We build small clean hoods for laboratories and electronics benches. Each needs its own fan filter unit on the roof: a box that draws in room air at the top and blows it down into the hood through a HEPA filter.

1. Air: mean outlet speed 0.45 m/s, within 20%, with a clean H14 filter. The user can turn the speed down by hand.
2. Seat: the hood has a flat seat 380 mm square with a 340 mm square opening. Soft sealing tape, 15 mm wide, runs round the opening.
3. Room: when running, 460 x 460 mm in plan and 180 mm high, mains plug apart. Mass at most 9 kg.
4. Filter change: one person, no tools, no loose fasteners, and no closure that needs more than 50 N. The new filter must pass a leak scan.
5. Intake dust filter: washable, and removed without tools.
6. Safety: a 12 mm finger must not reach moving or live parts, in use, with the dust filter out, or with the unit open for a filter change.
7. Handling: 100 N from a hand on the intake breaks nothing. 100 N upwards on the outlet must not touch the filter medium.
8. Duty: continuous, in air of 5 to 40 °C. The outside is wiped with 70% isopropanol. No flaking coating and no silicone.
9. Supply: 230 V, 50 Hz, through a detachable IEC C13 lead; fused and earthed.
10. Volume 2,000 a year. Works cost below EUR 190, with tooling written off over three years.

The maker is a general sheet-metal and assembly firm with presses, welding, machining and painting. It buys from moulders, casters, extruders, spinners, wire and foam converters, and electronics assemblers.

## Design

**How much air, and against what**

The seat fixes the plan at 380 mm square. A filter frame inside that leaves about 334 mm square of clear face, so 0.334² × 0.45 m/s = 0.050 m³/s, or 180 m³/h. An H14 pack 358 mm square and 34 mm deep with 102 pleats has about 204 × 0.026 × 0.348 = 1.8 m² of open paper, since the tips of the folds take up 8 mm of the depth. I estimate 180 Pa for it when clean, and 30 Pa for the dust filter and guards. The fan must make 210 Pa in a box under 180 mm high.

An axial fan would be flattest. At 190 mm and 2,500 rpm its tip runs at 25 m/s, where ½ρu² is only 370 Pa, and a simple axial wheel gives perhaps a fifth of that. A forward-curved wheel makes the pressure but needs a scroll, which blows out on one side. I take a backward-curved wheel of the same 190 mm, which throws air all round and uses the case as its plenum. I expect about 240 Pa from it. Its external-rotor motor sits inside the wheel, which saves height and cools the winding.

The cost limit decides the drive: a capacitor motor of 55 W with a triac control, not an electronically commutated motor. The knob switches on at full speed, so that the motor starts, and then turns it down.

**A case that lifts off its filter**

The filter could slide out of a drawer, but then it needs a separate clamp to press its seal. I split the box at the filter instead. A 49.5 mm tray stays on the hood and holds the filter; the 100 mm case above carries the fan. Closing the case on the tray squeezes the seal.

All walls are stainless steel 304. Painted steel is cheaper, but item 8 rules out a coating that can chip. Thickness follows from the mass limit. The panels weigh about 3.3 kg at 1 mm and the whole unit 8.0 kg; at 1.5 mm it would be about 9.7 kg. A deep-drawn shell would have no corners to seal, but only 6,000 units would pay for its tool. Laser cutting and a press brake need no such tool. They ask for a bend radius of one thickness, corner reliefs, and holes clear of the bends.

The cover forms top, front and rear in one piece, and two ends are riveted in. At the bottom all four walls turn inward as a 20 mm ledge. This is the face the filter seals against, so its mitres are left 1.1 mm open and filled with urethane sealant. A leak there would pass over the gasket into clean air.

**Squeezing the gasket**

The gasket is neoprene foam, 12 mm wide and 8 mm thick, drawn down to 5 mm, or to 5.4 mm with the latches' play. That is a squeeze of 33 to 38%. Its area is 364² − 340² = 16,900 mm²; at 50 kPa it pushes with 845 N. Its grade, 2C2, allows 63 kPa at a squeeze of only 25%, so the force at 5 mm must be measured and the sums below redone with it. On the 1 mm ledge this is 0.6 N/mm, 13.5 mm from the wall's middle: 6 × 8.1 / 1² = 49 MPa.

Screws would need a tool or could get lost, so I use toggle latches. With two, each loop carries 422 N, and its 3 mm wire sees 211 × 4.75 / 2.65 = 378 MPa at the edge of its hook, beyond annealed 304. Four latches halve that to 189 MPa once all are shut, but while only the first diagonal pair is shut, its loops still see the 378 MPa. Their wire is therefore cold-drawn 304 with a proof stress of at least 600 MPa, since a loop that stretches slackens the filter's seal; whether it takes their tight corners without cracking has to be tried. With one pair shut, the 1.5 mm hooks see 422 × 3.75 / 6.75 = 234 MPa, also too much for annealed 304: they need thicker or harder strip. The cold-drawn wire would bear the load of two latches as well, but the case could then rock on its gasket about the line between them, so I keep four. The crank is 15 mm long and stops 8° past dead centre, where the gasket's springback holds it shut. I estimate 15 N to close a lever, more for the last of a pair. The small latch plates are needed 8,000 times a year, enough for progressive dies.

Eight leaning tabs under the ledge catch a case set down up to 2.8 mm off and hold it within 0.5 mm. Eight fingers on the outlet screen do the same for the filter, within 0.8 mm. At worst the gasket shifts 1.3 mm, so more than 10 mm of its width still bears on the ledge; its edge may then ride a fraction of a millimetre onto a tab's foot.

**Keeping hands off wheel, wires and paper**

The screen is 0.8 mm stainless with 10 mm holes, spot-welded into the tray. The filter frame is a mitred aluminium extrusion with a hollow foot. The foot takes the corner keys and holds the pleats 6 mm above the screen. I estimate that the screen gives less than 5 mm under 100 N.

On the intake, a moulded ABS guard is screwed over the hole, with 7 mm gaps. The foam dust filter lies in it and an outer grille snaps over both, so washing the foam never bares the wheel. The guard's spokes are 12 mm deep at the middle. Four crossed spokes share 100 N: 25 × 146 / 4 = 912 N·mm on 48 mm³, about 20 MPa; ABS bears about 40. Halfway out, one spoke alone would see 100 × 37 × 109 / 146 = 2,760 N·mm on 32 mm³, or 86 MPa under the hand, and more towards the rim, where it is shallower.

When the case is lifted, a perforated aluminium diffuser with 8 mm holes covers wheel and terminals. An interlock switch would cost more and put wiring at the joint, so I rely on this screwed plate and on pulling the plug.

**Getting the fan in and out**

Hanging the motor from the top would put struts in the intake. A galvanised hat-section bridge, 328 mm long, carries it from below. It passes the 340 mm opening and is screwed up against two riveted brackets. Its hollow, 23.5 mm deep, houses terminal strip and capacitor. A spun inlet ring leads air into the wheel with 2.2 mm of radial clearance and 2 mm of overlap. Wheel and shroud are moulded in glass-filled nylon, welded and balanced. At 2,000 a year the moulds for wheel, guards and control parts pay, since one moulded part can replace several folded ones.

The control sits in a front corner, outside the wheel's circle, on an 86 mm wall-box pattern. Pleated filter pack, motor, capacitor, potentiometer, C14 inlet with fuse, terminal strip, screws and rivets are bought.

**Order of assembly**

The tabs are welded on and the latches riveted to the ends. Guard, inlet ring and brackets go into the cover; then the ends are bedded in sealant and riveted, and the corners sealed. Control and inlet follow. The wired bridge with motor and wheel goes in from below, the wheel is centred on its ring, and the diffuser closes the case. The tray and the latches' hooks are riveted, the screen is welded in and the filter lowered. Foam and grille go on the case, the case goes on the tray, and the latches are closed in diagonal pairs.

**Check against the brief**

1. Speed and H14: to be tested. The reserve is thin: 240 Pa against 210. If the fan falls short, the wheel or the paper area must grow. Speed falls to 0.36 m/s when the filter reaches about 1.5 times its clean resistance, which shortens its life.
2. Seat: met. The underside is flat from 170 to 188 mm off centre; the tape lies from 170 to 185.
3. Room and mass: met. 411 mm over the latches, 415 mm from the knob to the inlet's screw heads, 160.5 mm high, 8.0 kg. Open levers reach about 57 mm out from each end.
4. Filter change: no tools or loose fasteners, met. Closing force, with the stiffest gasket of its grade, and leak scan to be tested. The gasket is renewed with each filter.
5. Dust filter: met, by the snapped grille.
6. Fingers: met. Gaps are at most 6.6 mm in the grille, 7 mm in the guard, 8 mm in the diffuser and about 6 mm round it, at its corners. Nothing cuts the power when the case is lifted.
7. Handling: guard met by calculation for a hand in the middle, about 20 MPa against 40. Off centre it isn't shown: the load's spread over spokes and rings must be worked out, and the spokes deepened if they need it. The outer grille, the sag of the case's 1 mm top towards the wheel, and the screen are to be tested.
8. Duty: met for the housing, with bare stainless and silicone-free urethane. The bought motor has a zinc-plated rotor, which may cost more than a painted one; item 8 does not allow the paint, although the rotor lies upstream of the filter. The outer plastics under isopropanol and the winding temperature at 40 °C are to be tested; the motor has a thermal cut-out. I fit no sound lining, since it sheds, so noise is whatever the wheel makes.
9. Supply: met, with a C14 inlet, 1 A fuse and earth stud. Earth continuity is tested on each unit.
10. Cost: not costed. Parts, labour and tooling over 6,000 units must be summed against EUR 190 before release. The capacitor motor, folded panels and shared rivets and screws serve it.

design.py (build123d, millimetres) builds the pieces and their assembly, and ends with product, the parts list, where each made piece names the folder of its shop programs. Its other words: bodies: what moves as one, the first standing still; joins: how the copies of a body hold; joints: a tree, each at 0 in the pose drawn; after: joints that move first; holds_by: the pair that keeps a setting, or hand, or load; lifts_off: kept on by its weight, or free to be pulled out; flexible: thin and springy; stops: copies that meet at the end of a range; followers: pushed along until they touch; order: each copy with the way it comes from, and how far; show: about six seconds of the product at work; set: formed after fitting; comes_out: pulls right out; along: threaded on before the wire is fixed; pushed: stays until it is moved on; yearly: how many are made in a year; spec: the ratings, loads, sizes and flows of such a product; harnesses: wires and cables with their ends, holds and runs, cut to length. Part 1 of 2:

FILE: design.py
"""Small stainless fan filter unit: a fan case latched onto a tray that holds a HEPA filter."""
from math import acos, asin, atan2, degrees, hypot, radians, sin, tan

from build123d import *


# Housing. Heights on the case count from its gasket seat, those on the tray from the floor.
SIDE, CASE_H, TRAY_H, SEAT = 380, 100, 49.5, 50
HALF, TOP = SIDE / 2, SEAT + CASE_H
SHEET, THICK_SHEET = 1, 1.5  # folds have an inside radius of one thickness
BEND = 2 * SHEET
LAP, LEDGE, MITRE_GAP, SEAL_GAP = 16, 20, 0.3, 1.5  # rivet flanges and inward ledges
RIVET_D, RIVET_HOLE, RIVET_EDGE, RIVET_SET_L = 4, 4.2, 8, 6.5
RIVET_X = HALF - RIVET_EDGE
TOP_RIVETS, CASE_RIVETS, TRAY_RIVETS = (-170, -115, 0, 115, 170), (12, 78), (17, 41)
SPIGOT_AT, SPIGOT_L, SPIGOT_FOOT, SPIGOT_H, SPIGOT_LEAN, SPIGOT_PLAY = 155, 25, 6, 15, 10, 0.5
CLIP_Y, CLIP_Z = -40, 54
CLIP_DROP, CLIP_W, CLIP_BORE, CLIP_AXIS, MOUNT_AT, MOUNT_H = 10, 9, 5, 3.8, ((45, 44), (-95, 58)), 4.5

# Latch: x out of the wall, z up from the lever's pivot
LATCH_Y, PIVOT_Z, PIVOT_X, PIN_D, PIN_HOLE = 132, 23, 8.5, 3, 3.2
LATCH_W, BASE_TOP, BASE_TAIL, BASE_RIVETS, EAR_R, EAR_PLAY = 20, 55, 10, (12, 40), 4.5, 0.2
BASE_CHANNEL = 30  # flanges under the lever
LEVER_WEB, LEVER_TAIL, LEVER_L, LEVER_TIP, LEVER_TILT, LEVER_KICK, CRANK = 6.5, 7, 44, 5, 6, 25, 15
LOOP_W, LOOP_R, LOOP_END = 27.5, 3.5, 6
KEEPER_Z, KEEPER_W, KEEPER_L, KEEPER_RIVETS, HOOK_R, HOOK_LIP, HOOK_PLAY = 43, 18, 30, (-15.5, -24), 3, 1, 0.1
HOOK_X = THICK_SHEET + HOOK_R
LOOP_L = hypot(PIVOT_X - HOOK_X, SEAT + PIVOT_Z + CRANK - (KEEPER_Z + HOOK_R - PIN_D / 2 - HOOK_PLAY))
OVER_CENTRE = degrees(asin((PIVOT_X - HOOK_X) / LOOP_L))  # the loop's lean from upright while the squeezed gasket holds the lever shut
LEVER_OPEN = LEVER_TILT + degrees(acos((THICK_SHEET - PIVOT_X) / hypot(LEVER_WEB, LEVER_TAIL)) - atan2(LEVER_TAIL, LEVER_WEB))
LOOP_BACK = LEVER_OPEN + OVER_CENTRE + 180 + degrees(asin((PIVOT_X + CRANK - HOOK_X) / LOOP_L))  # thrown back over the open lever

# Intake grille
GRILLE, GRILLE_H, GRILLE_CORNER, GRILLE_TOP, SKIRT, DRAFT = 180, 10.5, 3, 2.5, 2.2, 1
DISC_R, RINGS, RING_PITCH, RIB, SPOKE_GAP, OPENING_R, OPENING = 21, 9, 7.2, 1.3, 5.2, 92, 171
GUARD, GUARD_FLOOR, GUARD_RIB, GUARD_PITCH, GUARD_SCREWS = 174.6, 3, 2, 9, 152
PAD, PAD_T, KEEL_H, KEEL_R = 170, 5, 9, 25
CATCH_Z, CATCH_W, CATCH_SPAN, CATCH_LIP, BARB = 5, 16, 60, 0.35, 0.8

# Fan
INTAKE_R, THROAT_R, BELL_R, RING_R, RING_H, RING_T = 73, 63, 8, 116, 12, 0.8
BRIDGE_Z, BRIDGE_W, BRIDGE_L, BRIDGE_H, BRIDGE_FLANGE, LIGHTENING_Y, LIGHTENING_D = 29, 100, 328, 25, 16, -100, 72
BRACKET_W, BRACKET_H, BRACKET_REACH, BRACKET_SCREWS = 106, 24, 42, (64, 312)
BRIDGE_RIVETS = [(22.5 * i, 20 if i % 2 else 11) for i in range(-2, 3)]
FOOT_R, MOTOR_PCD, ROTOR_D, ROTOR_H, ROTOR_Z, ROTOR_FLANGE, HUB_PCD = 38, 58, 92, 38, 10, 5, 104
LEAD_Y, LEAD_BUSH, LEAD_BUSH_H, LEAD_HOLE = 20, 10, 3, 14
WHEEL_R, BACK_T, SHROUD_T, EYE_R, EYE_BEND, EYE_LIP, GROOVE = 95, 2.5, 2.5, 66, 9, 2, 0.6
BLADES, BLADE_H, BLADE_T, BLADE_DRAFT, WELD_SHEAR, TONGUE_H, TONGUE_TAPER = 7, 31.5, 2.4, 0.6, 0.25, 0.8, 25
BLADE_LINE = ((62, 0), (76, 19), (92.5, 36))  # radius and angle: curved backward for a clockwise wheel
MOTOR_Z = SEAT + BRIDGE_Z
WHEEL_Z = MOTOR_Z + ROTOR_Z + ROTOR_FLANGE
DIFFUSER, DIFFUSER_RIM, DIFFUSER_SCREWS, DIFFUSER_Z = 336, 10, (117, 154), MOTOR_Z - BRIDGE_H - SHEET
DIFFUSER_HOLE, DIFFUSER_PITCH, DIFFUSER_COUNT, DIFFUSER_FIELDS = 8, 10.5, (9, 30), (-114, 114)

# Speed control: z out of the front wall
CONTROL_X, CONTROL_Z, PLATE, PLATE_H, PLATE_R, PANEL, PANEL_H = 129, 50, 86, 9, 4, 70, 0.4
NOTCH_X, NOTCH_W, NOTCH_Z, NOTCH_H = 34, 4, 1.5, 1.6
KNOB_D, KNOB_TIP, KNOB_H, KNOB_Z, KNOB_TURN = 28, 22, 19.5, 10.5, 270
WALL, CHASSIS, CHASSIS_T, BOX_SCREWS = 1.8, 82, 3, 60.3  # 86-type wall box (JB/T 8593)
BARB_Z, FINGER_L, FINGER_T, SLIT = NOTCH_Z + 0.2, 20, 3, 1.4
BOX_W, BOX_L, BOX_H, POST_D, POSTS = 45, 67, 29.6, 6.5, ((14.5, 25.5), (-14.5, -25.5))
BOARD_W, BOARD_L, BOARD_T, TERMINAL_AT, TRIMMER_AT = 39, 60, 1.6, (-13, 22), (1, -22)
POT_H, POT_TAB_X, BUSH_D, BUSH_L = 16, 7.8, 7, 7
SHAFT_D, SHAFT_L, TEETH, TOOTH_H, KNURL_L, KNOB_GRIP = 6, 25, 18, 0.3, 6, (0.2, 0.35)  # split knurled shaft (T18)
POT_PINS, SWITCH_PINS, POT_PIN_HOLE = ((-5, -12), (0, -12), (5, -12)), ((5, 6), (-5, 6)), 1.3

# Mains parts
INLET_X, INLET_Z, INLET_W, INLET_H, INLET_DEPTH, INLET_FLANGE, INLET_SCREWS = 135, 50, 27, 31, 18, 3, 40
INLET_TABS, TAB_L = {"L": (-7, -6), "N": (7, -6), "PE": (0, 9)}, 8
EARTH_X, EARTH_Z = 80, 59
STRIP_Y, STRIP_W, STRIP_H, STRIP_PITCH, STRIP_ENTRY, STRIP_SEAT = 95, 35, 17, 10, 5, 4
POLES = {pole: (i - 1.5) * STRIP_PITCH for i, pole in enumerate(("Z", "U", "N", "PE"))}  # auxiliary winding, main winding, common, earth
CAP_X, CAP_Y, CAP_SIZE, CAP_LUG, LUG_T = -34, 90, (25, 37, 14), 24, 2
BRIDGE_SCREWS = ((STRIP_PITCH, STRIP_Y, STRIP_SEAT), (-STRIP_PITCH, STRIP_Y, STRIP_SEAT), (CAP_X, CAP_Y - CAP_LUG, LUG_T))
GROMMET_Y, GROMMET_HOLE, GROMMET_BORE, GROMMET_D = 140, 12, 9, 16
MAINS_TIE, TIE_SLOTS, AMPS = (24, GROMMET_Y), 9, 0.26

# Filter
FILTER, RAIL_W, RAIL_T, RAIL_FOOT, KEY_LEG, KEY_W, KEY_T = 364, 15, 1.2, 5.5, 35, 12.5, 3
PACK, PACK_H, PACK_LIFT, PLEATS, PLEAT_TIP = 358, 34, 0.5, 102, 8
END_POTTING, SIDE_POTTING = 7, 4.5  # depth of resin in the rails: the pleats' ends stand 5 deep in it
PULL_W, PULL_T, PULL_ROOT, PULL_L, PULL_RISE, PULL_HOLE = 30, 0.5, 17, 32, 15, 18
GASKET_W, GASKET_T, GASKET_GAP, INTO_SEAT = 12, 8, 5, 0.9  # the latches draw it from 8 to 5, or to 5.4 with their play: by a third
SCREEN_T, SCREEN_HOLE, SCREEN_PITCH, SCREEN_COUNT = 0.8, 10, 13.5, (24, 24)
GUIDE_AT, GUIDE_W, GUIDE_H, GUIDE_FLARE, GUIDE_PLAY = 90, 20, 48, 40, 0.2
FILTER_Z = SHEET + SCREEN_T
FILTER_H = SEAT - GASKET_GAP - FILTER_Z
CHANNEL, CHANNEL_H, CHANNEL_Z = FILTER - 2 * RAIL_T, FILTER_H - RAIL_FOOT - RAIL_T, FILTER_Z + RAIL_FOOT
GASKET_Z = SEAT + INTO_SEAT - GASKET_T  # drawn unsqueezed, into what it presses

M4_CLEAR, M4_CLINCH, M3_CLEAR, M3_CLINCH, PILOT = 4.5, 5.4, 3.2, 4.2, 2.3
TOOTHED_T, WAVE_T, NUT_H, TAG_T = 0.8, 0.5, 3.2, 0.8
EARTH_TAGS = (TOOTHED_T, TOOTHED_T + TAG_T + NUT_H)  # on the stud: the supply's earth under its own nut, then the motor's
ON, UNDER = (Align.CENTER, Align.CENTER, Align.MIN), (Align.CENTER, Align.CENTER, Align.MAX)
BOTH, QUARTERS = (1, -1), [Rot(0, 0, 90 * i) for i in range(4)]


def bent(*corners, t=SHEET, inside=None):
    """Section of even thickness whose outside runs anticlockwise through the corners."""
    start, *points = map(Vector, corners)
    with BuildSketch() as section:
        with BuildLine():
            for corner, after in zip(points, points[1:]):
                way_in, way_out = (corner - start).normalized(), (after - corner).normalized()
                setback = ((inside or t) + t) * tan(radians(way_in.get_angle(way_out) / 2))
                flat = Line(start, corner - way_in * setback)
                start = corner + way_out * setback
                TangentArc(flat @ 1, start, tangent=way_in)
            Line(start, points[-1])
            offset(amount=t, side=Side.LEFT)
        make_face()
    return section.sketch


def square(side, corner):
    """A square with chamfered corners."""
    with BuildSketch() as outline:
        Rectangle(side, side)
        chamfer(outline.vertices(), corner)
    return outline.sketch


def perforated(side, t, hole, pitch, count, fields=(0,)):
    """A square sheet with a grid of holes about each x of the fields."""
    holes = [Pos(x, 0) * place * Wire.make_circle(hole / 2) for x in fields for place in GridLocations(pitch, pitch, *count)]
    with BuildPart() as sheet:
        extrude(Face(Wire.make_rect(side, side), holes), t, dir=(0, 0, 1), clean=False)
    return sheet.part


# ---- Housing

def make_cover():
    inner, fold = HALF - LEDGE, HALF - BEND
    with BuildPart() as cover:
        with BuildSketch(Plane.YZ):
            add(bent((inner, 0), (HALF, 0), (HALF, CASE_H), (-HALF, CASE_H), (-HALF, 0), (-inner, 0)))
        extrude(amount=HALF, both=True)
        with BuildSketch():  # mitres of the gasket seat
            with PolarLocations(0, 2):
                Polygon((-SEAL_GAP, 0), (fold - SEAL_GAP, -fold), (HALF, -fold), (HALF, fold), (fold - SEAL_GAP, fold), align=None)
        extrude(amount=SHEET, mode=Mode.SUBTRACT)
        with BuildSketch(Plane.XY.offset(CASE_H)):
            Circle(INTAKE_R)
            with GridLocations(GUARD_SCREWS, GUARD_SCREWS, 2, 2):
                Circle(M4_CLEAR / 2)
            with Locations([(s * RIVET_X, y) for s in BOTH for y in TOP_RIVETS]):
                Circle(RIVET_HOLE / 2)
        extrude(amount=-SHEET, mode=Mode.SUBTRACT)
        with BuildSketch(Plane.XZ):  # rivets in the front wall, and the same in the rear wall
            with Locations([(s * RIVET_X, z) for s in BOTH for z in CASE_RIVETS] + BRIDGE_RIVETS):
                Circle(RIVET_HOLE / 2)
        extrude(amount=HALF, both=True, mode=Mode.SUBTRACT)
        with BuildSketch(Plane.XZ):  # front wall: speed control
            with Locations((CONTROL_X, CONTROL_Z)):
                RectangleRounded(BOX_W + 1, BOX_L + 1, 2)
                with GridLocations(BOX_SCREWS, 0, 2, 1):
                    Circle(M4_CLINCH / 2)
        extrude(amount=HALF, mode=Mode.SUBTRACT)
        with BuildSketch(Plane.XZ):  # rear wall: mains inlet and earth stud
            with Locations((INLET_X, INLET_Z)):
                RectangleRounded(INLET_W + 0.4, INLET_H + 0.4, 2)
                with GridLocations(INLET_SCREWS, 0, 2, 1):
                    Circle(M3_CLINCH / 2)
            with Locations((EARTH_X, EARTH_Z)):
                Circle(2)
        extrude(amount=-HALF, mode=Mode.SUBTRACT)
    return cover.part


def end_panel(height, lap_rivets, holes, top_rivets=()):
    """An end wall on x = 0 with a mitred ledge and two rivet flanges, and a third one if it has top rivets."""
    outer, flat = HALF - SHEET, HALF - SHEET - BEND
    top_flange = [(-LAP, height)] if top_rivets else []
    with BuildPart() as panel:
        with BuildSketch(Plane.XZ):
            add(bent((-LEDGE, 0), (0, 0), (0, height), *top_flange))
        extrude(amount=flat, both=True)
        with BuildSketch():
            Polygon((-LEDGE, HALF - LEDGE), (0, HALF), (-LEDGE, HALF), align=None)
            mirror(about=Plane.XZ)
        extrude(amount=SHEET, both=True, mode=Mode.SUBTRACT)
        with BuildSketch(Plane.XY.offset(BEND)):
            add(bent((-LAP, -outer), (0, -outer), (0, outer), (-LAP, outer)))
        extrude(amount=height - BEND - BEND * len(top_flange), dir=(0, 0, 1))
        with Locations(Plane.XZ), Locations([(-RIVET_EDGE, z) for z in lap_rivets]):
            Hole(RIVET_HOLE / 2)
        with Locations(Plane.YZ), Locations(holes):
            Hole(RIVET_HOLE / 2)
        if top_rivets:
            with Locations([(-RIVET_EDGE, y, height) for y in top_rivets]):
                Hole(RIVET_HOLE / 2, SHEET)
    return panel.part


LATCH_HOLES = [(s * LATCH_Y, PIVOT_Z + z) for s in BOTH for z in BASE_RIVETS]
KEEPER_HOLES = [(s * LATCH_Y, KEEPER_Z + z) for s in BOTH for z in KEEPER_RIVETS]


def make_left_end():
    return end_panel(CASE_H - SHEET, CASE_RIVETS, LATCH_HOLES, TOP_RIVETS)


def make_right_end():
    return end_panel(CASE_H - SHEET, CASE_RIVETS, LATCH_HOLES + [(CLIP_Y, CLIP_Z)], TOP_RIVETS)


def make_tray_end():
    return end_panel(TRAY_H, TRAY_RIVETS, KEEPER_HOLES)


def make_tray_side():
    with BuildPart() as side:
        with BuildSketch(Plane.YZ):
            add(bent((-LEDGE, 0), (0, 0), (0, TRAY_H)))
        extrude(amount=HALF, both=True)
        with BuildSketch():
            Polygon((HALF - LEDGE - MITRE_GAP, -LEDGE), (HALF, -LEDGE), (HALF, -BEND), (HALF - BEND - MITRE_GAP, -BEND), align=None)
            mirror(about=Plane.YZ)
        extrude(amount=SHEET, both=True, mode=Mode.SUBTRACT)
        with Locations(Plane.XZ), Locations([(s * RIVET_X, z) for s in BOTH for z in TRAY_RIVETS]):
            Hole(RIVET_HOLE / 2)
    return side.part


def make_spigot_tab():
    """Hangs under the gasket seat and leads the case into the tray. Its crest is on x = 0."""
    corner = BEND * (tan(radians(45 + SPIGOT_LEAN / 2)) - 1)
    with BuildPart() as tab:
        with BuildSketch(Plane.XZ):
            add(bent((corner - SPIGOT_H * tan(radians(SPIGOT_LEAN)), -SPIGOT_H), (corner, 0), (corner - SPIGOT_FOOT, 0)))
        extrude(amount=SPIGOT_L / 2, both=True)
        fillet([e for e in tab.edges() if e.length < BEND and e.center().Z < -SPIGOT_H / 2], 3)
    return tab.part


def corner_seal(height):
    """Sealant that closes a corner relief of the case."""
    with BuildPart() as seal:
        with BuildSketch(Plane.YZ) as bead:
            Rectangle(BEND, BEND)
            fillet(bead.vertices().sort_by(Axis((0, 0, 0), (1, 1, 0)))[-1], SHEET)
            with Locations((0, SHEET)):
                Rectangle(BEND, 2 * height, mode=Mode.INTERSECT)
        extrude(amount=LAP / 2, both=True)
    return seal.part


def make_top_seal():
    return corner_seal(BEND)


def make_seat_seal():
    return corner_seal(SHEET)


def make_mitre_seal():
    """Sealant that fills a mitre of the gasket seat."""
    run = LEDGE - BEND
    with BuildPart() as seal:
        with BuildSketch():
            Polygon((0, 0), (run, run), (run - SEAL_GAP, run), (-SEAL_GAP, 0), align=None)
        extrude(amount=SHEET / 2, both=True)
    return seal.part


def make_bracket():
    """Riveted to the front or rear wall, it reaches past the gasket seat. The bridge is screwed up against its z = 0."""
    y = HALF - SHEET
    with BuildPart() as bracket:
        with BuildSketch(Plane.YZ):
            add(bent((y, -BRACKET_H), (y, THICK_SHEET), (y - BRACKET_REACH, THICK_SHEET), t=THICK_SHEET))
        extrude(amount=BRACKET_W / 2, both=True)
        with Locations(Plane.XZ.offset(-y)), Locations((0, -BRIDGE_Z)), Locations(BRIDGE_RIVETS):
            Hole(RIVET_HOLE / 2)
        with GridLocations(*BRACKET_SCREWS, 2, 2):
            Hole(M4_CLINCH / 2)
    return bracket.part


def make_bridge():
    """A hat section that passes the gasket seat, with the motor on its top, z = 0, and the terminals in its hollow."""
    x = BRIDGE_W / 2
    with BuildPart() as bridge:
        with BuildSketch(Plane.XZ):
            add(bent((x, -BRIDGE_H / 2), (x, 0), (0, 0), t=THICK_SHEET))
            add(bent((x - THICK_SHEET, -BRIDGE_H / 2), (x - THICK_SHEET, -BRIDGE_H), (x + BRIDGE_FLANGE, -BRIDGE_H), t=THICK_SHEET))
            mirror(about=Plane.YZ)
        extrude(amount=BRIDGE_L / 2, both=True)
        with BuildSketch():
            with PolarLocations(MOTOR_PCD / 2, 4, 45):
                Circle(M4_CLEAR / 2)
            with GridLocations(*BRACKET_SCREWS, 2, 2):
                Circle(M4_CLEAR / 2)
            with GridLocations(*DIFFUSER_SCREWS, 2, 3):
                Circle(M4_CLINCH / 2)
            with Locations([screw[:2] for screw in BRIDGE_SCREWS]):
                Circle(M3_CLEAR / 2)
            with Locations((0, LEAD_Y)):
                Circle(LEAD_HOLE / 2)
            with Locations((0, LIGHTENING_Y)):
                Circle(LIGHTENING_D / 2)
            with Locations(MAINS_TIE), GridLocations(0, TIE_SLOTS, 1, 2):
                SlotOverall(7, 3)
        extrude(amount=-BRIDGE_H, mode=Mode.SUBTRACT)
        with Locations(Plane.YZ.offset(x)), Locations((GROMMET_Y, -BRIDGE_H / 2)):
            Hole(GROMMET_HOLE / 2, THICK_SHEET)
    return bridge.part


def make_diffuser():
    """Spreads the air, and keeps fingers from the wheel and the mains parts when the case is lifted off."""
    half = DIFFUSER / 2
    with BuildPart() as rim:
        with BuildSketch(Plane.XZ):
            add(bent((half - 2 * BEND, 0), (half, 0), (half, DIFFUSER_RIM)))
        extrude(amount=half - BEND, both=True)
    with BuildPart() as diffuser:
        add(perforated(DIFFUSER - 2 * BEND, SHEET, DIFFUSER_HOLE, DIFFUSER_PITCH, DIFFUSER_COUNT, DIFFUSER_FIELDS))
        with PolarLocations(0, 4):
            add(rim.part)
        with GridLocations(*DIFFUSER_SCREWS, 2, 3):
            Hole(M4_CLEAR / 2)
    return diffuser.part


# ---- Toggle latch

def make_latch_base():
    """A channel with two ears and flat ends. Shut, the ends of the loop lie on its flanges."""
    ear, flange, pad = LATCH_W / 2 - SHEET - EAR_PLAY, PIVOT_X - PIN_D / 2, BASE_CHANNEL + BEND
    with BuildPart() as base:
        with BuildSketch():
            add(bent((PIVOT_X + EAR_R, ear), (0, ear), (0, -ear), (PIVOT_X + EAR_R, -ear), t=THICK_SHEET))
        extrude(amount=EAR_R, both=True)
        fillet(base.edges().filter_by(Axis.Y).group_by(Axis.X)[-1], EAR_R - 0.5)
        with BuildSketch():
            add(bent((flange, ear), (0, ear), (0, -ear), (flange, -ear), t=THICK_SHEET))
        extrude(amount=BASE_CHANNEL, dir=(0, 0, 1))
        with BuildSketch(Plane.YZ):
            with Locations((0, -BASE_TAIL)):
                Rectangle(2 * (ear - 2 * THICK_SHEET), BASE_TOP, align=(Align.CENTER, Align.MIN))
            with Locations((0, (pad + BASE_TOP) / 2)):
                RectangleRounded(LATCH_W, BASE_TOP - pad, 3)
        extrude(amount=THICK_SHEET)
        with Locations(Plane.YZ), Locations([(0, z) for z in BASE_RIVETS]):
            Hole(RIVET_HOLE / 2)
        with Locations(Plane.XZ), Locations((PIVOT_X, 0)):
            Hole(PIN_HOLE / 2)
    return base.part


def make_lever():
    """A channel about its pivot. Open, its tail stands on the base."""
    crank, heel, toe = (Vector(p).rotate(Axis.Z, -LEVER_TILT)
                        for p in ((0, CRANK), (THICK_SHEET - PIVOT_X, CRANK - 2), (THICK_SHEET - PIVOT_X, CRANK + 6)))
    cheek_end, y = LEVER_L - BEND, LATCH_W / 2
    with BuildPart() as lever:
        with BuildSketch():
            add(bent((-PIVOT_X, -y), (LEVER_WEB, -y), (LEVER_WEB, y), (-PIVOT_X, y)))
        extrude(amount=LEVER_L, both=True)
        with BuildSketch(Plane.XZ) as cheek:
            Polygon((LEVER_WEB, -LEVER_TAIL), (LEVER_WEB, cheek_end), (LEVER_WEB - 5, cheek_end), toe, heel,
                    (-EAR_R, -LEVER_TAIL), align=None)
            fillet(cheek.vertices().sort_by(Axis.X)[:4], 2)
        extrude(amount=y, both=True, mode=Mode.INTERSECT)
        with BuildSketch(Plane.XZ):  # finger tab
            knee = Vector(LEVER_WEB - SHEET, LEVER_L)
            add(bent(knee + Vector(0, LEVER_TIP).rotate(Axis.Z, -LEVER_KICK), knee, (knee.X, cheek_end)))
        extrude(amount=y - BEND, both=True)
        with Locations(Plane.XZ), Locations((0, 0), crank):
            Hole(PIN_HOLE / 2)
    return lever.part


def loop_wire(*half):
    """Round wire through these corners (y, z) and their mirror images."""
    corners = [Vector(0, y, z) for y, z in half] + [Vector(0, -y, z) for y, z in reversed(half)]
    with BuildPart() as wire:
        with BuildLine() as path:
            FilletPolyline(*corners, radius=LOOP_R)
        with BuildSketch(Plane(corners[0], z_dir=corners[1] - corners[0])):
            Circle(PIN_D / 2)
        sweep(path=path.wire())
    return wire.part


def make_loop():
    """The bail: its two ends are turned inward into the lever's cheeks."""
    y = LOOP_W / 2
    return loop_wire((y - LOOP_R - LOOP_END, 0), (y, 0), (y, -LOOP_L))


def make_keeper():
    with BuildPart() as keeper:
        with BuildSketch(Plane.YZ) as plate:
            Rectangle(KEEPER_W, KEEPER_L, align=(Align.CENTER, Align.MAX))
            fillet(plate.vertices().group_by(Axis.Y)[0], 3)
            with Locations([(0, z) for z in KEEPER_RIVETS]):
                Circle(RIVET_HOLE / 2, mode=Mode.SUBTRACT)
        extrude(amount=THICK_SHEET)
        with BuildSketch(Plane.XZ):
            with Locations((HOOK_X, 0)):
                Circle(HOOK_X)
                Circle(HOOK_R, mode=Mode.SUBTRACT)
            split(bisect_by=Plane.ZX)
            with Locations((HOOK_X + HOOK_R, 0)):
                Rectangle(THICK_SHEET, HOOK_LIP, align=(Align.MIN, Align.MAX))
        extrude(amount=KEEPER_W / 2, both=True)
    return keeper.part


# ---- Intake

def make_retainer():
    under = GRILLE_H - GRILLE_TOP
    with BuildPart() as retainer:
        extrude(square(GRILLE, GRILLE_CORNER), GRILLE_H, taper=DRAFT)
        extrude(square(GRILLE - 2 * SKIRT, GRILLE_CORNER - 1), under, taper=DRAFT, mode=Mode.SUBTRACT)
        with BuildSketch(Plane.XY.offset(under)):  # openings between the rings and eight pairs of spokes
            Circle(OPENING_R)
            for ring in range(RINGS, 0, -1):
                Circle(DISC_R + ring * RING_PITCH + RIB / 2, mode=Mode.SUBTRACT)
                Circle(DISC_R + ring * RING_PITCH - RIB / 2)
            Circle(DISC_R, mode=Mode.SUBTRACT)
            Rectangle(OPENING, OPENING, mode=Mode.INTERSECT)
            with PolarLocations(SPOKE_GAP / 2, 8):
                Rectangle(RIB, 2 * OPENING_R, mode=Mode.SUBTRACT)
        extrude(amount=GRILLE_TOP, mode=Mode.SUBTRACT)
        for plane in (Plane.XZ, Plane.YZ):  # barbs inside the skirt, ramped both ways
            with BuildSketch(plane):
                with Locations((GRILLE / 2 - SKIRT, CATCH_Z)):
                    Polygon((0, -3.2), (0, 0.15), (-BARB, 0.15 - BARB), (-BARB, -1.2), align=None)
                mirror(about=Plane.YZ)
            extrude(amount=CATCH_W / 2, both=True)
    return retainer.part


def make_guard():
    with BuildPart() as keels:  # the spokes deepen toward the middle, to bear a hand
        with BuildSketch() as spokes:
            with PolarLocations(0, 4, angular_range=180):
                Rectangle(GUARD_RIB, GUARD)
        extrude(amount=-KEEL_H, taper=DRAFT)
        Cone(KEEL_R, INTAKE_R - 3, KEEL_H, align=UNDER, mode=Mode.INTERSECT)
    with BuildPart() as guard:
        extrude(square(GUARD, GRILLE_CORNER), GUARD_FLOOR + PAD_T, taper=-DRAFT)
        with BuildSketch(Plane.XY.offset(GUARD_FLOOR)):
            add(square(GUARD - 2 * GUARD_RIB, GRILLE_CORNER - 1))
        extrude(amount=PAD_T, taper=-DRAFT, mode=Mode.SUBTRACT)
        with BuildSketch():
            for r in range(INTAKE_R, GUARD_PITCH + GUARD_RIB, -GUARD_PITCH):
                Circle(r)
                Circle(r - GUARD_PITCH + GUARD_RIB, mode=Mode.SUBTRACT)
            add(spokes.sketch, mode=Mode.SUBTRACT)
            with PolarLocations(GUARD / 2 - 1.5 * GUARD_RIB, 4):  # slots that let the rim spring inward
                SlotOverall(CATCH_SPAN, GUARD_RIB, rotation=90)
        extrude(amount=GUARD_FLOOR, mode=Mode.SUBTRACT)
        add(keels.part)
        with PolarLocations(GUARD / 2, 4):  # lips that take up the retainer's play, over recesses for its barbs
            Box(2 * CATCH_LIP, CATCH_W + 2, GUARD_FLOOR + PAD_T, align=ON)
            Box(1.2, CATCH_W + 2, CATCH_Z, align=ON, mode=Mode.SUBTRACT)
        with Locations((0, 0, GUARD_FLOOR)), GridLocations(GUARD_SCREWS, GUARD_SCREWS, 2, 2):
            CounterSinkHole(M4_CLEAR / 2, 4.5, counter_sink_angle=90)
    return guard.part


def make_prefilter():
    with BuildPart() as pad:
        with BuildSketch():
            RectangleRounded(PAD, PAD, 4)
        extrude(amount=PAD_T)
    return pad.part


def make_inlet_ring():
    with BuildPart() as ring:
        with BuildSketch(Plane.XZ):
            add(bent((RING_R, RING_H), (THROAT_R, RING_H), (THROAT_R, 0), t=RING_T, inside=BELL_R))
        revolve(axis=Axis.Z)
        chamfer(ring.edges().group_by(Axis.Z)[0].sort_by(SortBy.RADIUS)[-1], RING_T - 0.1)
        with GridLocations(GUARD_SCREWS, GUARD_SCREWS, 2, 2):
            Hole(M4_CLEAR / 2)
    return ring.part


# ---- Fan wheel

def blades(thickness):
    line = Edge.make_three_point_arc(*(Vector(r, 0).rotate(Axis.Z, angle) for r, angle in BLADE_LINE))
    with BuildSketch() as plan:
        with PolarLocations(0, BLADES):
            SlotArc(line, thickness)
    return plan.sketch


def make_wheel():
    with BuildPart() as wheel:
        Cylinder(WHEEL_R, BACK_T, align=ON)
        Hole(ROTOR_D / 2 + 0.1)
        with PolarLocations(HUB_PCD / 2, 4):
            Hole(M4_CLEAR / 2)
        with BuildSketch(Plane.XY.offset(BACK_T)):
            add(blades(BLADE_T))
        extrude(amount=BLADE_H + GROOVE, taper=BLADE_DRAFT)
        extrude(wheel.faces().group_by(Axis.Z)[-1], TONGUE_H, taper=TONGUE_TAPER)  # tongues that centre the shroud for its weld
        fillet([e for w in wheel.faces().filter_by(Plane.XY).group_by(Axis.Z)[1][0].inner_wires() if len(w.edges()) > 1 for e in w.edges()], 0.6)
    return wheel.part


def make_shroud(shear=0):
    """As welded. Its grooves are moulded narrower by the shear that melts as the blades sink in."""
    tip = BLADE_T - 2 * BLADE_H * tan(radians(BLADE_DRAFT))
    with BuildPart() as shroud:
        with BuildSketch(Plane.XZ):
            add(bent((EYE_R, EYE_BEND + EYE_LIP), (EYE_R, 0), (WHEEL_R, 0), t=SHROUD_T, inside=EYE_BEND - SHROUD_T))
        revolve(axis=Axis.Z)
        extrude(blades(tip - shear), GROOVE + TONGUE_H, mode=Mode.SUBTRACT)
    return shroud.part


# ---- Speed control

def make_control_plate():
    with BuildPart() as plate:
        with BuildSketch():
            RectangleRounded(PLATE, PLATE, PLATE_R + 0.5)
        extrude(amount=PLATE_H, taper=DRAFT)
        fillet(plate.edges().group_by(Axis.Z)[-1], PLATE_R)
        offset(amount=-WALL, openings=plate.faces().sort_by(Axis.Z)[0])
        with BuildSketch(Plane.XY.offset(PLATE_H)):
            RectangleRounded(PANEL, PANEL, 1)
            with PolarLocations(KNOB_D / 2 + 6, 7, -45, KNOB_TURN, endpoint=True):  # ticks of the speed scale
                Rectangle(5, 1, mode=Mode.SUBTRACT)
        extrude(amount=PANEL_H)
        Hole(BUSH_D / 2 + 1)
        with Locations((0, 0, NOTCH_Z)), GridLocations(2 * NOTCH_X, PLATE - WALL, 2, 2):  # snap windows
            Box(NOTCH_W, 2 * WALL, NOTCH_H, align=ON, mode=Mode.SUBTRACT)
    return plate.part


def make_chassis():
    with BuildPart() as chassis:
        with BuildSketch():
            RectangleRounded(CHASSIS, CHASSIS, 3)
            Circle(BUSH_D / 2 + 0.1, mode=Mode.SUBTRACT)
            with GridLocations(BOX_SCREWS, 0, 2, 1):
                Circle(M4_CLEAR / 2, mode=Mode.SUBTRACT)
            with GridLocations(CHASSIS, CHASSIS - 2 * FINGER_T - SLIT, 2, 2):  # slits that free four snap fingers
                SlotOverall(2 * FINGER_L, SLIT, mode=Mode.SUBTRACT)
        extrude(amount=CHASSIS_T)
        with Locations((POT_TAB_X, 0)):  # pocket for the tab that keeps the potentiometer from turning
            Box(1.6, 3, 1.8, align=ON, mode=Mode.SUBTRACT)
        with BuildSketch(Plane.YZ.offset(NOTCH_X), Plane.YZ.offset(-NOTCH_X)):  # barbs for the plate
            Polygon((CHASSIS / 2, BARB_Z), (CHASSIS / 2 + BARB, BARB_Z), (CHASSIS / 2, CHASSIS_T), align=None)
            mirror(about=Plane.YZ)
        extrude(amount=NOTCH_W / 2 - 0.3, both=True)
        with Locations([(-x, y, -POT_H) for x, y in POSTS]):
            Cone(POST_D / 2 - 0.3, POST_D / 2, POT_H, align=ON)
            Cone(PILOT / 2 + 0.08, PILOT / 2 - 0.08, POT_H, align=ON, mode=Mode.SUBTRACT)
    return chassis.part


def terminal_notch():
    with BuildPart() as notch:
        with Locations((TERMINAL_AT[0] - 3, TERMINAL_AT[1], POT_H + BOARD_T)):
            Box(18, 11.4, BOX_H, align=ON)
    return notch.part


def make_back_box():
    board_top = POT_H + BOARD_T
    with BuildPart() as box:
        with BuildSketch():
            RectangleRounded(BOX_W, BOX_L, 4)
        extrude(amount=BOX_H, taper=DRAFT)
        fillet(box.edges().group_by(Axis.Z)[-1], 2.5)
        offset(amount=-WALL, openings=box.faces().sort_by(Axis.Z)[0])
        with Locations([(x, y, board_top) for x, y in POSTS]):
            Cone(POST_D / 2 - 0.2, POST_D / 2, BOX_H - WALL - board_top, align=ON)
            Cone(M3_CLEAR / 2 + 0.2, M3_CLEAR / 2, BOX_H - board_top, align=ON, mode=Mode.SUBTRACT)
        add(terminal_notch(), mode=Mode.SUBTRACT)
        with Locations((*TRIMMER_AT, BOX_H)):
            Hole(2.5, WALL)
    return box.part


def make_knob():
    hub_z = SHAFT_L - KNURL_L - KNOB_Z
    hub_h = KNOB_H - WALL - hub_z
    with BuildPart() as knob:
        Cone(KNOB_D / 2, KNOB_TIP / 2, KNOB_H, align=ON)
        offset(amount=-WALL, openings=knob.faces().sort_by(Axis.Z)[0])
        fillet(knob.edges().group_by(Axis.Z)[-1], 1.5)
        with Locations((0, 0, hub_z)):
            Cone(SHAFT_D / 2 + 1, SHAFT_D / 2 + 1.1, hub_h, align=ON)
        with BuildSketch(Plane.XY.offset(hub_z)):  # hollow, slit hub
            Circle(SHAFT_D / 2 - 2 * TOOTH_H)
            Rectangle(2 * SHAFT_D, SLIT)
        extrude(amount=hub_h, taper=0.6, mode=Mode.SUBTRACT)
        for z, grip in zip((hub_z, hub_z + KNURL_L), KNOB_GRIP):  # toothed seat that squeezes the split T18 shaft
            with BuildSketch(Plane.XY.offset(z)):
                add(knurl(SHAFT_D - grip))
        loft(mode=Mode.SUBTRACT)
        with BuildSketch(Plane.XY.offset(KNOB_H)):  # sunk face
            Circle(KNOB_TIP / 2 - 3)
            with PolarLocations(KNOB_TIP / 2 - 6, 1, 225):
                Rectangle(7, 1.2, mode=Mode.SUBTRACT)
        extrude(amount=-0.3, mode=Mode.SUBTRACT)
    return knob.part


def knurl(d):
    with BuildSketch() as section:
        Polygon([Vector(d / 2 - TOOTH_H * (n % 2), 0).rotate(Axis.Z, 180 * n / TEETH) for n in range(2 * TEETH)], align=None)
    return section.sketch


def make_board():
    with BuildPart() as board:
        Box(BOARD_W, BOARD_L, BOARD_T, align=ON)
        with Locations(*POSTS):
            Hole(M3_CLEAR / 2)
        with Locations(*POT_PINS, *SWITCH_PINS):
            Hole(POT_PIN_HOLE / 2)
    return board.part


# ---- Filter

def make_rail():
    """A channel along x, its back on y = 0, mitred at both ends. Its hollow foot takes the keys and keeps the pleats off the screen."""
    with BuildPart() as rail:
        with BuildSketch():
            Trapezoid(FILTER, RAIL_W, 45, align=(Align.CENTER, Align.MIN))
        extrude(amount=FILTER_H)
        with BuildSketch(Plane.YZ):
            with Locations((RAIL_T, RAIL_FOOT)):
                Rectangle(RAIL_W, CHANNEL_H, align=Align.MIN)
            with Locations((RAIL_T, RAIL_T)):
                Rectangle(RAIL_W - 2 * RAIL_T, RAIL_FOOT - 2 * RAIL_T, align=Align.MIN)
        extrude(amount=FILTER / 2, both=True, mode=Mode.SUBTRACT)
    return rail.part


def make_corner_key():
    with BuildPart() as key:
        with BuildSketch() as outline:
            Rectangle(KEY_LEG, KEY_W, align=Align.MIN)
            Rectangle(KEY_W, KEY_LEG, align=Align.MIN)
            with Locations((KEY_W + 1, KEY_W + 1)):  # relief for the mitre
                Rectangle(3 * KEY_T, 3 * KEY_T, mode=Mode.SUBTRACT)
            fillet(outline.vertices(), KEY_T / 2)
        extrude(amount=KEY_T)
    return key.part


def make_pack():  # spacer beads between the pleats left out
    step, fold = PACK / (2 * PLEATS), PACK_H - PLEAT_TIP
    lower = [(-PACK / 2 + i * step, PACK_LIFT + fold * (i % 2)) for i in range(2 * PLEATS + 1)]
    with BuildPart() as pack:
        with BuildSketch(Plane.XZ):
            add(Face(Wire.make_polygon(lower + [(x, z + PLEAT_TIP) for x, z in reversed(lower)])))
        extrude(amount=PACK / 2, both=True)
    return pack.part


def make_potting():
    """Resin round the ends of the pleats, poured while the filter stands on this rail."""
    with BuildPart() as potting:
        with Locations((0, (END_POTTING - CHANNEL) / 2)):
            Box(CHANNEL, END_POTTING, CHANNEL_H, align=ON)
        add(make_pack(), mode=Mode.SUBTRACT)
    return potting.part


def make_side_potting():
    """Resin round the pack's last fold and the root of a pull tab, poured while the filter stands on this rail."""
    with BuildPart() as potting:
        with Locations(((SIDE_POTTING - CHANNEL) / 2, 0)):
            Box(SIDE_POTTING, CHANNEL - 2 * END_POTTING, CHANNEL_H, align=ON)
        add([make_pack(), PULL_PLACE * make_pull_tab()], mode=Mode.SUBTRACT)
    return potting.part


PULL_PLACE = Pos(-CHANNEL / 2, 0, CHANNEL_H - PULL_T)


def make_pull_tab():
    """Lifts the filter out of the tray; its eye stands clear of the pleats."""
    slope = Pos(PULL_ROOT, 0) * Rot(0, -PULL_RISE, 0)
    with BuildPart() as tab:
        with BuildSketch(Plane.XZ):
            add(bent((0, 0), (PULL_ROOT, 0), Vector(PULL_ROOT, 0) + Vector(PULL_L, 0).rotate(Axis.Z, PULL_RISE), t=PULL_T, inside=10))
        extrude(amount=PULL_W / 2, both=True)
        fillet([e for e in tab.edges() if e.length < 2 * PULL_T and e.center().X > PULL_L], 8)
        with Locations(slope * Pos(PULL_L - PULL_W / 2, 0)):
            Hole(PULL_HOLE / 2)
    return tab.part


def make_gasket():
    with BuildPart() as gasket:
        with BuildSketch():
            RectangleRounded(FILTER, FILTER, 2)
            RectangleRounded(FILTER - 2 * GASKET_W, FILTER - 2 * GASKET_W, 2, mode=Mode.SUBTRACT)
        extrude(amount=GASKET_T)
    return gasket.part


def make_screen():
    """Eight fingers stand up from its edge and flare out to the tray's walls: they lead the filter past the rivets and centre it."""
    upright, tip = FILTER / 2 + 2 * SCREEN_T, HALF - SHEET - GUIDE_PLAY
    knee = GUIDE_H - (tip - upright) / tan(radians(GUIDE_FLARE))
    with BuildPart() as finger:
        with BuildSketch(Plane.XZ):
            add(bent((FILTER / 2 - BEND, 0), (upright, 0), (upright, knee / 2), t=SCREEN_T))
            add(bent((tip - SCREEN_T, GUIDE_H), (upright - SCREEN_T, knee), (upright - SCREEN_T, knee / 2), t=SCREEN_T))
        extrude(amount=GUIDE_W / 2, both=True)
    with BuildPart() as screen:
        add(perforated(FILTER, SCREEN_T, SCREEN_HOLE, SCREEN_PITCH, SCREEN_COUNT))
        with PolarLocations(0, 4), GridLocations(0, 2 * GUIDE_AT, 1, 2):
            add(finger.part)
    return screen.part


# ---- Bought parts

def make_stator():
    with BuildPart() as stator:
        Cylinder(FOOT_R, ROTOR_Z - 1, align=ON)
        Cylinder(35, 30, align=ON)
        with Locations((0, LEAD_Y)):  # the leads leave through a bush in the foot
            Cylinder(LEAD_BUSH / 2, LEAD_BUSH_H, align=UNDER)
        with PolarLocations(MOTOR_PCD / 2, 4, 45):
            Hole(2, 9)
    return stator.part


def make_rotor():
    with BuildPart() as rotor:
        Cylinder(ROTOR_D / 2, ROTOR_H, align=ON)
        fillet(rotor.edges().group_by(Axis.Z)[-1], 10)
        Cylinder(HUB_PCD / 2 + 6, ROTOR_FLANGE, align=ON)
        Hole(35.05, 30 - ROTOR_Z)
        with PolarLocations(HUB_PCD / 2, 4):
            Hole(2)
    return rotor.part


def make_pot():
    with BuildPart() as pot:
        Cylinder(8.5, POT_H - 3, align=UNDER)
        with Locations((0, -9, -2)):
            Box(15, 9, 4, align=UNDER)
        with Locations([(x, y, -4) for x, y in POT_PINS + SWITCH_PINS]):  # flat solder legs, drawn round
            Cylinder(0.5, POT_H - 1, align=UNDER)
        with Locations((POT_TAB_X, 0)):
            Box(1.2, 2.6, 1.5, align=ON)
        Cylinder(BUSH_D / 2, BUSH_L, align=ON)
        Cylinder(2.5, BUSH_L, align=ON, mode=Mode.SUBTRACT)
    return pot.part


def make_pot_shaft():
    with BuildPart() as shaft:
        Cylinder(2.48, SHAFT_L - KNURL_L, align=ON)
        with Locations((0, 0, BUSH_L + 0.1)):
            Cylinder(SHAFT_D / 2, SHAFT_L - KNURL_L - BUSH_L - 1, align=ON)
        with BuildSketch(Plane.XY.offset(SHAFT_L - KNURL_L)):
            add(knurl(SHAFT_D))
            Rectangle(2 * SHAFT_D, 1, mode=Mode.SUBTRACT)
        extrude(amount=KNURL_L)
    return shaft.part


def make_inlet():
    """IEC 60320 C14 inlet with a fuse drawer; the panel's face is z = 0."""
    with BuildPart() as inlet:
        with BuildSketch():
            RectangleRounded(INLET_SCREWS + 9, INLET_H + 4, 4)
            with GridLocations(INLET_SCREWS, 0, 2, 1):
                Circle(M3_CLEAR / 2, mode=Mode.SUBTRACT)
        extrude(amount=INLET_FLANGE)
        with BuildSketch():
            RectangleRounded(INLET_W, INLET_H, 2)
        extrude(amount=-INLET_DEPTH)
        with BuildSketch(Plane.XY.offset(INLET_FLANGE)) as mouth:
            with Locations((0, 5)):
                Rectangle(24.5, 16.5)
            chamfer(mouth.vertices().group_by(Axis.Y)[-1], 4.5)
        extrude(amount=-17, mode=Mode.SUBTRACT)
        for x, y, length in ((-7, 3, 12), (7, 3, 12), (0, 7, 15)):  # the earth pin makes first
            with Locations((x, y, INLET_FLANGE - 17)):
                Box(2, 4, length, align=ON)
        with Locations((0, -10, INLET_FLANGE)):
            Box(24, 8, 1, align=ON)
        with Locations([(x, y, -INLET_DEPTH) for x, y in INLET_TABS.values()]):
            Box(4.8, 0.8, TAB_L, align=UNDER)
    return inlet.part


def make_terminal_strip():
    with BuildPart() as strip:
        Box(4 * STRIP_PITCH, STRIP_W, STRIP_H, align=ON)
        with Locations((0, 0, STRIP_H)), GridLocations(2 * STRIP_PITCH, 0, 2, 1):
            CounterBoreHole(M3_CLEAR / 2, 3, STRIP_H - STRIP_SEAT)
        with Locations((0, 0, STRIP_H)), GridLocations(STRIP_PITCH, STRIP_W / 2, 4, 2):  # a finger on a button opens its clamp
            Box(7, 8, 2, align=ON)
    return strip.part


def make_capacitor():
    with BuildPart() as capacitor:
        Box(*CAP_SIZE, align=ON)
        with Locations((0, -CAP_LUG)):
            Box(10, 11, LUG_T, align=ON)
            Hole(M3_CLEAR / 2)
    return capacitor.part


def make_grommet():
    with BuildPart() as grommet:
        Cylinder(GROMMET_D / 2, 4 * THICK_SHEET)
        fillet(grommet.edges().filter_by(GeomType.CIRCLE), 1)
        Cylinder(GROMMET_D / 2, THICK_SHEET, mode=Mode.SUBTRACT)
        Cylinder(GROMMET_HOLE / 2, THICK_SHEET)
        Hole(GROMMET_BORE / 2)
    return grommet.part


def make_clip():
    with BuildPart() as clip:
        Box(CLIP_W, 2 * CLIP_DROP - CLIP_BORE, THICK_SHEET, align=ON)
        Hole(RIVET_HOLE / 2)
        with Locations(Plane.YZ), Locations((-CLIP_DROP, CLIP_AXIS)):
            Cylinder(CLIP_AXIS, CLIP_W)
            Hole(CLIP_BORE / 2)
    return clip.part


def make_tie_mount():
    with BuildPart() as mount:
        Box(19, 19, 1.5, align=ON)
        Box(9, 5, MOUNT_H, align=ON)
        with Locations((0, 0, 1.5)):
            Box(5, 5, 1.7, align=ON, mode=Mode.SUBTRACT)
    return mount.part


def make_rivet(grip):
    """A closed-end blind rivet as set."""
    with BuildPart() as rivet:
        with BuildSketch(Plane.XZ):
            with BuildLine():
                Polyline((1.1, 1.3), (1.1, 0), (0, 0), (0, -RIVET_SET_L), (2, -RIVET_SET_L), (2, -grip - 2), (2.8, -grip - 1),
                         (2.8, -grip), (RIVET_D / 2, -grip), (RIVET_D / 2, 0), (4, 0), (4, 0.3))
                RadiusArc((1.1, 1.3), (4, 0.3), 8)
            make_face()
        revolve(axis=Axis.Z)
    return rivet.part


def make_pivot():
    """A solid rivet as set, with a head on each cheek of the lever."""
    with BuildPart() as pivot:
        Cylinder(2.6, 1.8, align=ON)
        fillet(pivot.edges().group_by(Axis.Z)[-1], 1.7)
        mirror(about=Plane.XY.offset(-LATCH_W / 2))
        Cylinder(PIN_D / 2, LATCH_W, align=UNDER)
    return pivot.part


def make_screw(d, length, head_d, head_h):
    with BuildPart() as screw:
        Cylinder(head_d / 2, head_h, align=ON)
        fillet(screw.edges().group_by(Axis.Z)[-1], head_h / 2)
        with Locations((0, 0, head_h)), PolarLocations(0, 2, angular_range=180):
            Box(d, d / 4, head_h, mode=Mode.SUBTRACT)
        Cylinder(d / 2, length, align=UNDER)
    return screw.part


def make_guard_screw():
    with BuildPart() as screw:
        Cone(2, 4.48, 2.48, align=UNDER)
        Cylinder(2, 12, align=UNDER)
        with BuildSketch():
            RegularPolygon(1.25, 6, major_radius=False)
        extrude(amount=-2, mode=Mode.SUBTRACT)
    return screw.part


def make_nut(d, flats, height):
    with BuildPart() as nut:
        with BuildSketch():
            RegularPolygon(flats / 2, 6, major_radius=False)
        extrude(amount=height)
        Hole(d / 2)
    return nut.part


def make_clinch_nut(d, shank, body, height):
    with BuildPart() as nut:
        Cylinder(body / 2, height, align=ON)
        Cylinder(shank / 2, 0.9, align=UNDER)
        Hole(d / 2)
    return nut.part


def make_washer(thickness):
    with BuildPart() as washer:
        Cylinder(4.5, thickness, align=ON)
        Hole(2.15)
    return washer.part


def make_stud():
    with BuildPart() as stud:
        Cylinder(2, 15, align=ON)
    return stud.part

# ---- Places

HALVES = QUARTERS[::2]  # right and left, or rear and front
TO_RIGHT, TO_FRONT, TO_REAR, OVER = Rot(0, 90, 0), Rot(90, 0, 0), Rot(-90, 0, 180), Rot(0, 180, 0)
LATCHES = [turn * Pos(HALF, s * LATCH_Y, SEAT + PIVOT_Z) for turn in HALVES for s in BOTH]
KEEPERS = [turn * Pos(HALF, s * LATCH_Y, KEEPER_Z) for turn in HALVES for s in BOTH]
CORNERS = [turn * Pos(s * (HALF - LAP / 2), HALF - BEND) for turn in HALVES for s in BOTH]
MITRES = [turn * flip * Pos(HALF - LEDGE, HALF - LEDGE) for turn in HALVES for flip in (Pos(), OVER)]
PIVOTS = [latch * Pos(PIVOT_X, 0, 0) for latch in LATCHES]
CRANKS = [pivot * Pos(0, 0, CRANK) for pivot in PIVOTS]
CONTROL = Pos(CONTROL_X, -HALF, SEAT + CONTROL_Z) * TO_FRONT
INLET = Pos(INLET_X, HALF, SEAT + INLET_Z) * TO_REAR
EARTH = Pos(EARTH_X, HALF - SHEET, SEAT + EARTH_Z) * TO_FRONT
CLIP = Pos(HALF - SHEET, CLIP_Y, SEAT + CLIP_Z) * Rot(0, 0, -90) * TO_FRONT
MOUNTS = [Pos(0, y - CLIP_Y, z - CLIP_Z) * CLIP for y, z in MOUNT_AT]
WHEEL_SCREWS = [Pos(0, 0, WHEEL_Z + BACK_T) * place for place in PolarLocations(HUB_PCD / 2, 4)]
MOTOR_SCREWS = [Pos(0, 0, MOTOR_Z - THICK_SHEET) * place * OVER for place in PolarLocations(MOTOR_PCD / 2, 4, 45)]
GUARD_PLACES = GridLocations(GUARD_SCREWS, GUARD_SCREWS, 2, 2).locations
UNDER_BRIDGE = MOTOR_Z - THICK_SHEET
BRACKET_PLACES = [Pos(0, 0, UNDER_BRIDGE) * place for place in GridLocations(*BRACKET_SCREWS, 2, 2)]
DIFFUSER_PLACES = [Pos(0, 0, DIFFUSER_Z) * place for place in GridLocations(*DIFFUSER_SCREWS, 2, 3)]
GROMMET = Vector((BRIDGE_W - THICK_SHEET) / 2, GROMMET_Y, MOTOR_Z - BRIDGE_H / 2)
SPIGOTS = [turn * Pos(HALF - SHEET - SPIGOT_PLAY, s * SPIGOT_AT, SEAT) for turn in QUARTERS for s in BOTH]
KEY_CORNER = (RAIL_W - KEY_W - FILTER) / 2

if __name__ == "__main__":
    rivet, long_rivet = make_rivet(2 * SHEET), make_rivet(SHEET + THICK_SHEET)
    tray_side, tray_end, rail, key = make_tray_side(), make_tray_end(), make_rail(), make_corner_key()
    top_seal, seat_seal, mitre_seal, spigot_tab = make_top_seal(), make_seat_seal(), make_mitre_seal(), make_spigot_tab()
    potting, side_potting, pull_tab, bracket = make_potting(), make_side_potting(), make_pull_tab(), make_bracket()
    base, lever, loop, keeper, pivot = make_latch_base(), make_lever(), make_loop(), make_keeper(), make_pivot()
    screw, inlet_screw, guard_screw = make_screw(4, 8, 8, 3.1), make_screw(3, 8, 5.6, 2.4), make_guard_screw()
    bridge_screw, box_screw = make_screw(3, 10, 5.6, 2.4), make_screw(2.9, 22, 5.5, 2.4)
    lock_nut, earth_nut, bridge_nut = make_nut(4, 7, 5), make_nut(4, 7, NUT_H), make_nut(3, 5.5, 4)
    toothed_washer, wave_washer = make_washer(TOOTHED_T), make_washer(WAVE_T)
    clinch_nut, inlet_nut = make_clinch_nut(4, M4_CLINCH, 7.9, 2), make_clinch_nut(3, M3_CLINCH, 6.3, 1.5)
    assembly = Compound(children=[
        *[turn * Pos(0, HALF, 0) * tray_side for turn in HALVES],  # Tray side
        *[turn * Pos(HALF, 0, 0) * tray_end for turn in HALVES],  # Tray end
        *[turn * Pos(s * RIVET_X, HALF, z) * TO_REAR * rivet for turn in HALVES for s in BOTH for z in TRAY_RIVETS],  # Rivet
        *[place * keeper for place in KEEPERS],  # Keeper
        *[place * Pos(THICK_SHEET, 0, z) * TO_RIGHT * long_rivet for place in KEEPERS for z in KEEPER_RIVETS],  # Long rivet
        Pos(0, 0, SHEET) * make_screen(),  # Outlet screen-1
        *[turn * Pos(0, -FILTER / 2, FILTER_Z) * rail for turn in QUARTERS],  # Filter rail
        *[turn * Pos(KEY_CORNER, KEY_CORNER, FILTER_Z + (RAIL_FOOT - KEY_T) / 2) * key for turn in QUARTERS],  # Corner key
        Pos(0, 0, CHANNEL_Z) * make_pack(),  # HEPA filter pack-1
        *[turn * Pos(0, 0, CHANNEL_Z) * potting for turn in HALVES],  # Potting
        *[turn * Pos(0, 0, CHANNEL_Z) * side_potting for turn in HALVES],  # Side potting
        *[turn * Pos(0, 0, CHANNEL_Z) * PULL_PLACE * pull_tab for turn in HALVES],  # Pull tab
        Pos(0, 0, GASKET_Z) * make_gasket(),  # Gasket-1
        Pos(0, 0, SEAT) * make_cover(),  # Cover-1
        Pos(HALF, 0, SEAT) * make_right_end(),  # Right end-1
        HALVES[1] * Pos(HALF, 0, SEAT) * make_left_end(),  # Left end-1
        *[turn * Pos(s * RIVET_X, HALF, SEAT + z) * TO_REAR * rivet for turn in HALVES for s in BOTH for z in CASE_RIVETS],  # Rivet
        *[Pos(s * RIVET_X, y, TOP) * rivet for s in BOTH for y in TOP_RIVETS],  # Rivet
        *[place * Pos(0, 0, TOP - BEND) * top_seal for place in CORNERS],  # Top seal
        *[place * Pos(0, 0, SEAT + BEND) * OVER * seat_seal for place in CORNERS],  # Seat seal
        *[Pos(0, 0, SEAT + SHEET / 2) * place * mitre_seal for place in MITRES],  # Mitre seal
        *[place * spigot_tab for place in SPIGOTS],  # Spigot tab
        *[place * base for place in LATCHES],  # Latch base
        *[place * Rot(0, -LEVER_TILT, 0) * lever for place in PIVOTS],  # Latch lever
        *[place * Pos(0, -LATCH_W / 2, 0) * TO_FRONT * pivot for place in PIVOTS],  # Latch pivot
        *[place * Rot(0, OVER_CENTRE, 0) * loop for place in CRANKS],  # Latch loop
        Pos(0, 0, MOTOR_Z) * make_bridge(),  # Motor bridge-1
        *[turn * Pos(0, 0, MOTOR_Z) * bracket for turn in HALVES],  # Bridge bracket
        *[turn * Pos(x, HALF, SEAT + z) * TO_REAR * long_rivet for turn in HALVES for x, z in BRIDGE_RIVETS],  # Long rivet
        Pos(0, 0, MOTOR_Z) * make_stator(),  # Motor stator-1
        Pos(0, 0, MOTOR_Z + ROTOR_Z) * make_rotor(),  # Motor rotor-1
        Pos(0, 0, WHEEL_Z) * make_wheel(),  # Fan wheel-1
        Pos(0, 0, WHEEL_Z + BACK_T + BLADE_H) * make_shroud(),  # Fan shroud-1
        *[place * wave_washer for place in WHEEL_SCREWS],  # Wave washer
        *[place * Pos(0, 0, WAVE_T) * screw for place in WHEEL_SCREWS],  # Screw
        *[place * toothed_washer for place in MOTOR_SCREWS],  # Toothed washer
        *[place * Pos(0, 0, TOOTHED_T) * screw for place in MOTOR_SCREWS],  # Screw
        Pos(0, 0, TOP - SHEET - RING_H) * make_inlet_ring(),  # Inlet ring-1
        Pos(0, 0, TOP) * make_guard(),  # Guard-1
        *[Pos(0, 0, TOP + GUARD_FLOOR) * place * guard_screw for place in GUARD_PLACES],  # Guard screw
        *[Pos(0, 0, TOP - SHEET - RING_T) * place * OVER * lock_nut for place in GUARD_PLACES],  # Lock nut
        Pos(0, 0, TOP + GUARD_FLOOR) * make_prefilter(),  # Prefilter-1
        Pos(0, 0, TOP) * make_retainer(),  # Grille-1
        *[CONTROL * Pos(s * BOX_SCREWS / 2, 0, -SHEET) * OVER * clinch_nut for s in BOTH],  # Control nut
        CONTROL * make_chassis(),  # Control chassis-1
        *[CONTROL * Pos(s * BOX_SCREWS / 2, 0, CHASSIS_T) * screw for s in BOTH],  # Screw
        CONTROL * make_pot(),  # Potentiometer-1
        CONTROL * make_pot_shaft(),  # Potentiometer shaft-1
        CONTROL * Pos(0, 0, CHASSIS_T) * make_nut(BUSH_D, 10, 2),  # Bush nut-1
        CONTROL * OVER * Pos(0, 0, POT_H) * make_board(),  # Control board-1
        CONTROL * OVER * make_back_box(),  # Back box-1
        *[CONTROL * OVER * Pos(x, y, BOX_H) * box_screw for x, y in POSTS],  # Box screw
        CONTROL * make_control_plate(),  # Control plate-1
        CONTROL * Pos(0, 0, KNOB_Z) * make_knob(),  # Knob-1
        INLET * make_inlet(),  # Mains inlet-1
        *[INLET * Pos(s * INLET_SCREWS / 2, 0, -SHEET) * OVER * inlet_nut for s in BOTH],  # Inlet nut
        *[INLET * Pos(s * INLET_SCREWS / 2, 0, INLET_FLANGE) * inlet_screw for s in BOTH],  # Inlet screw
        EARTH * Pos(0, 0, -SHEET) * make_stud(),  # Earth stud-1
        *[EARTH * Pos(0, 0, z) * toothed_washer for z in (0, EARTH_TAGS[1] + TAG_T)],  # Toothed washer
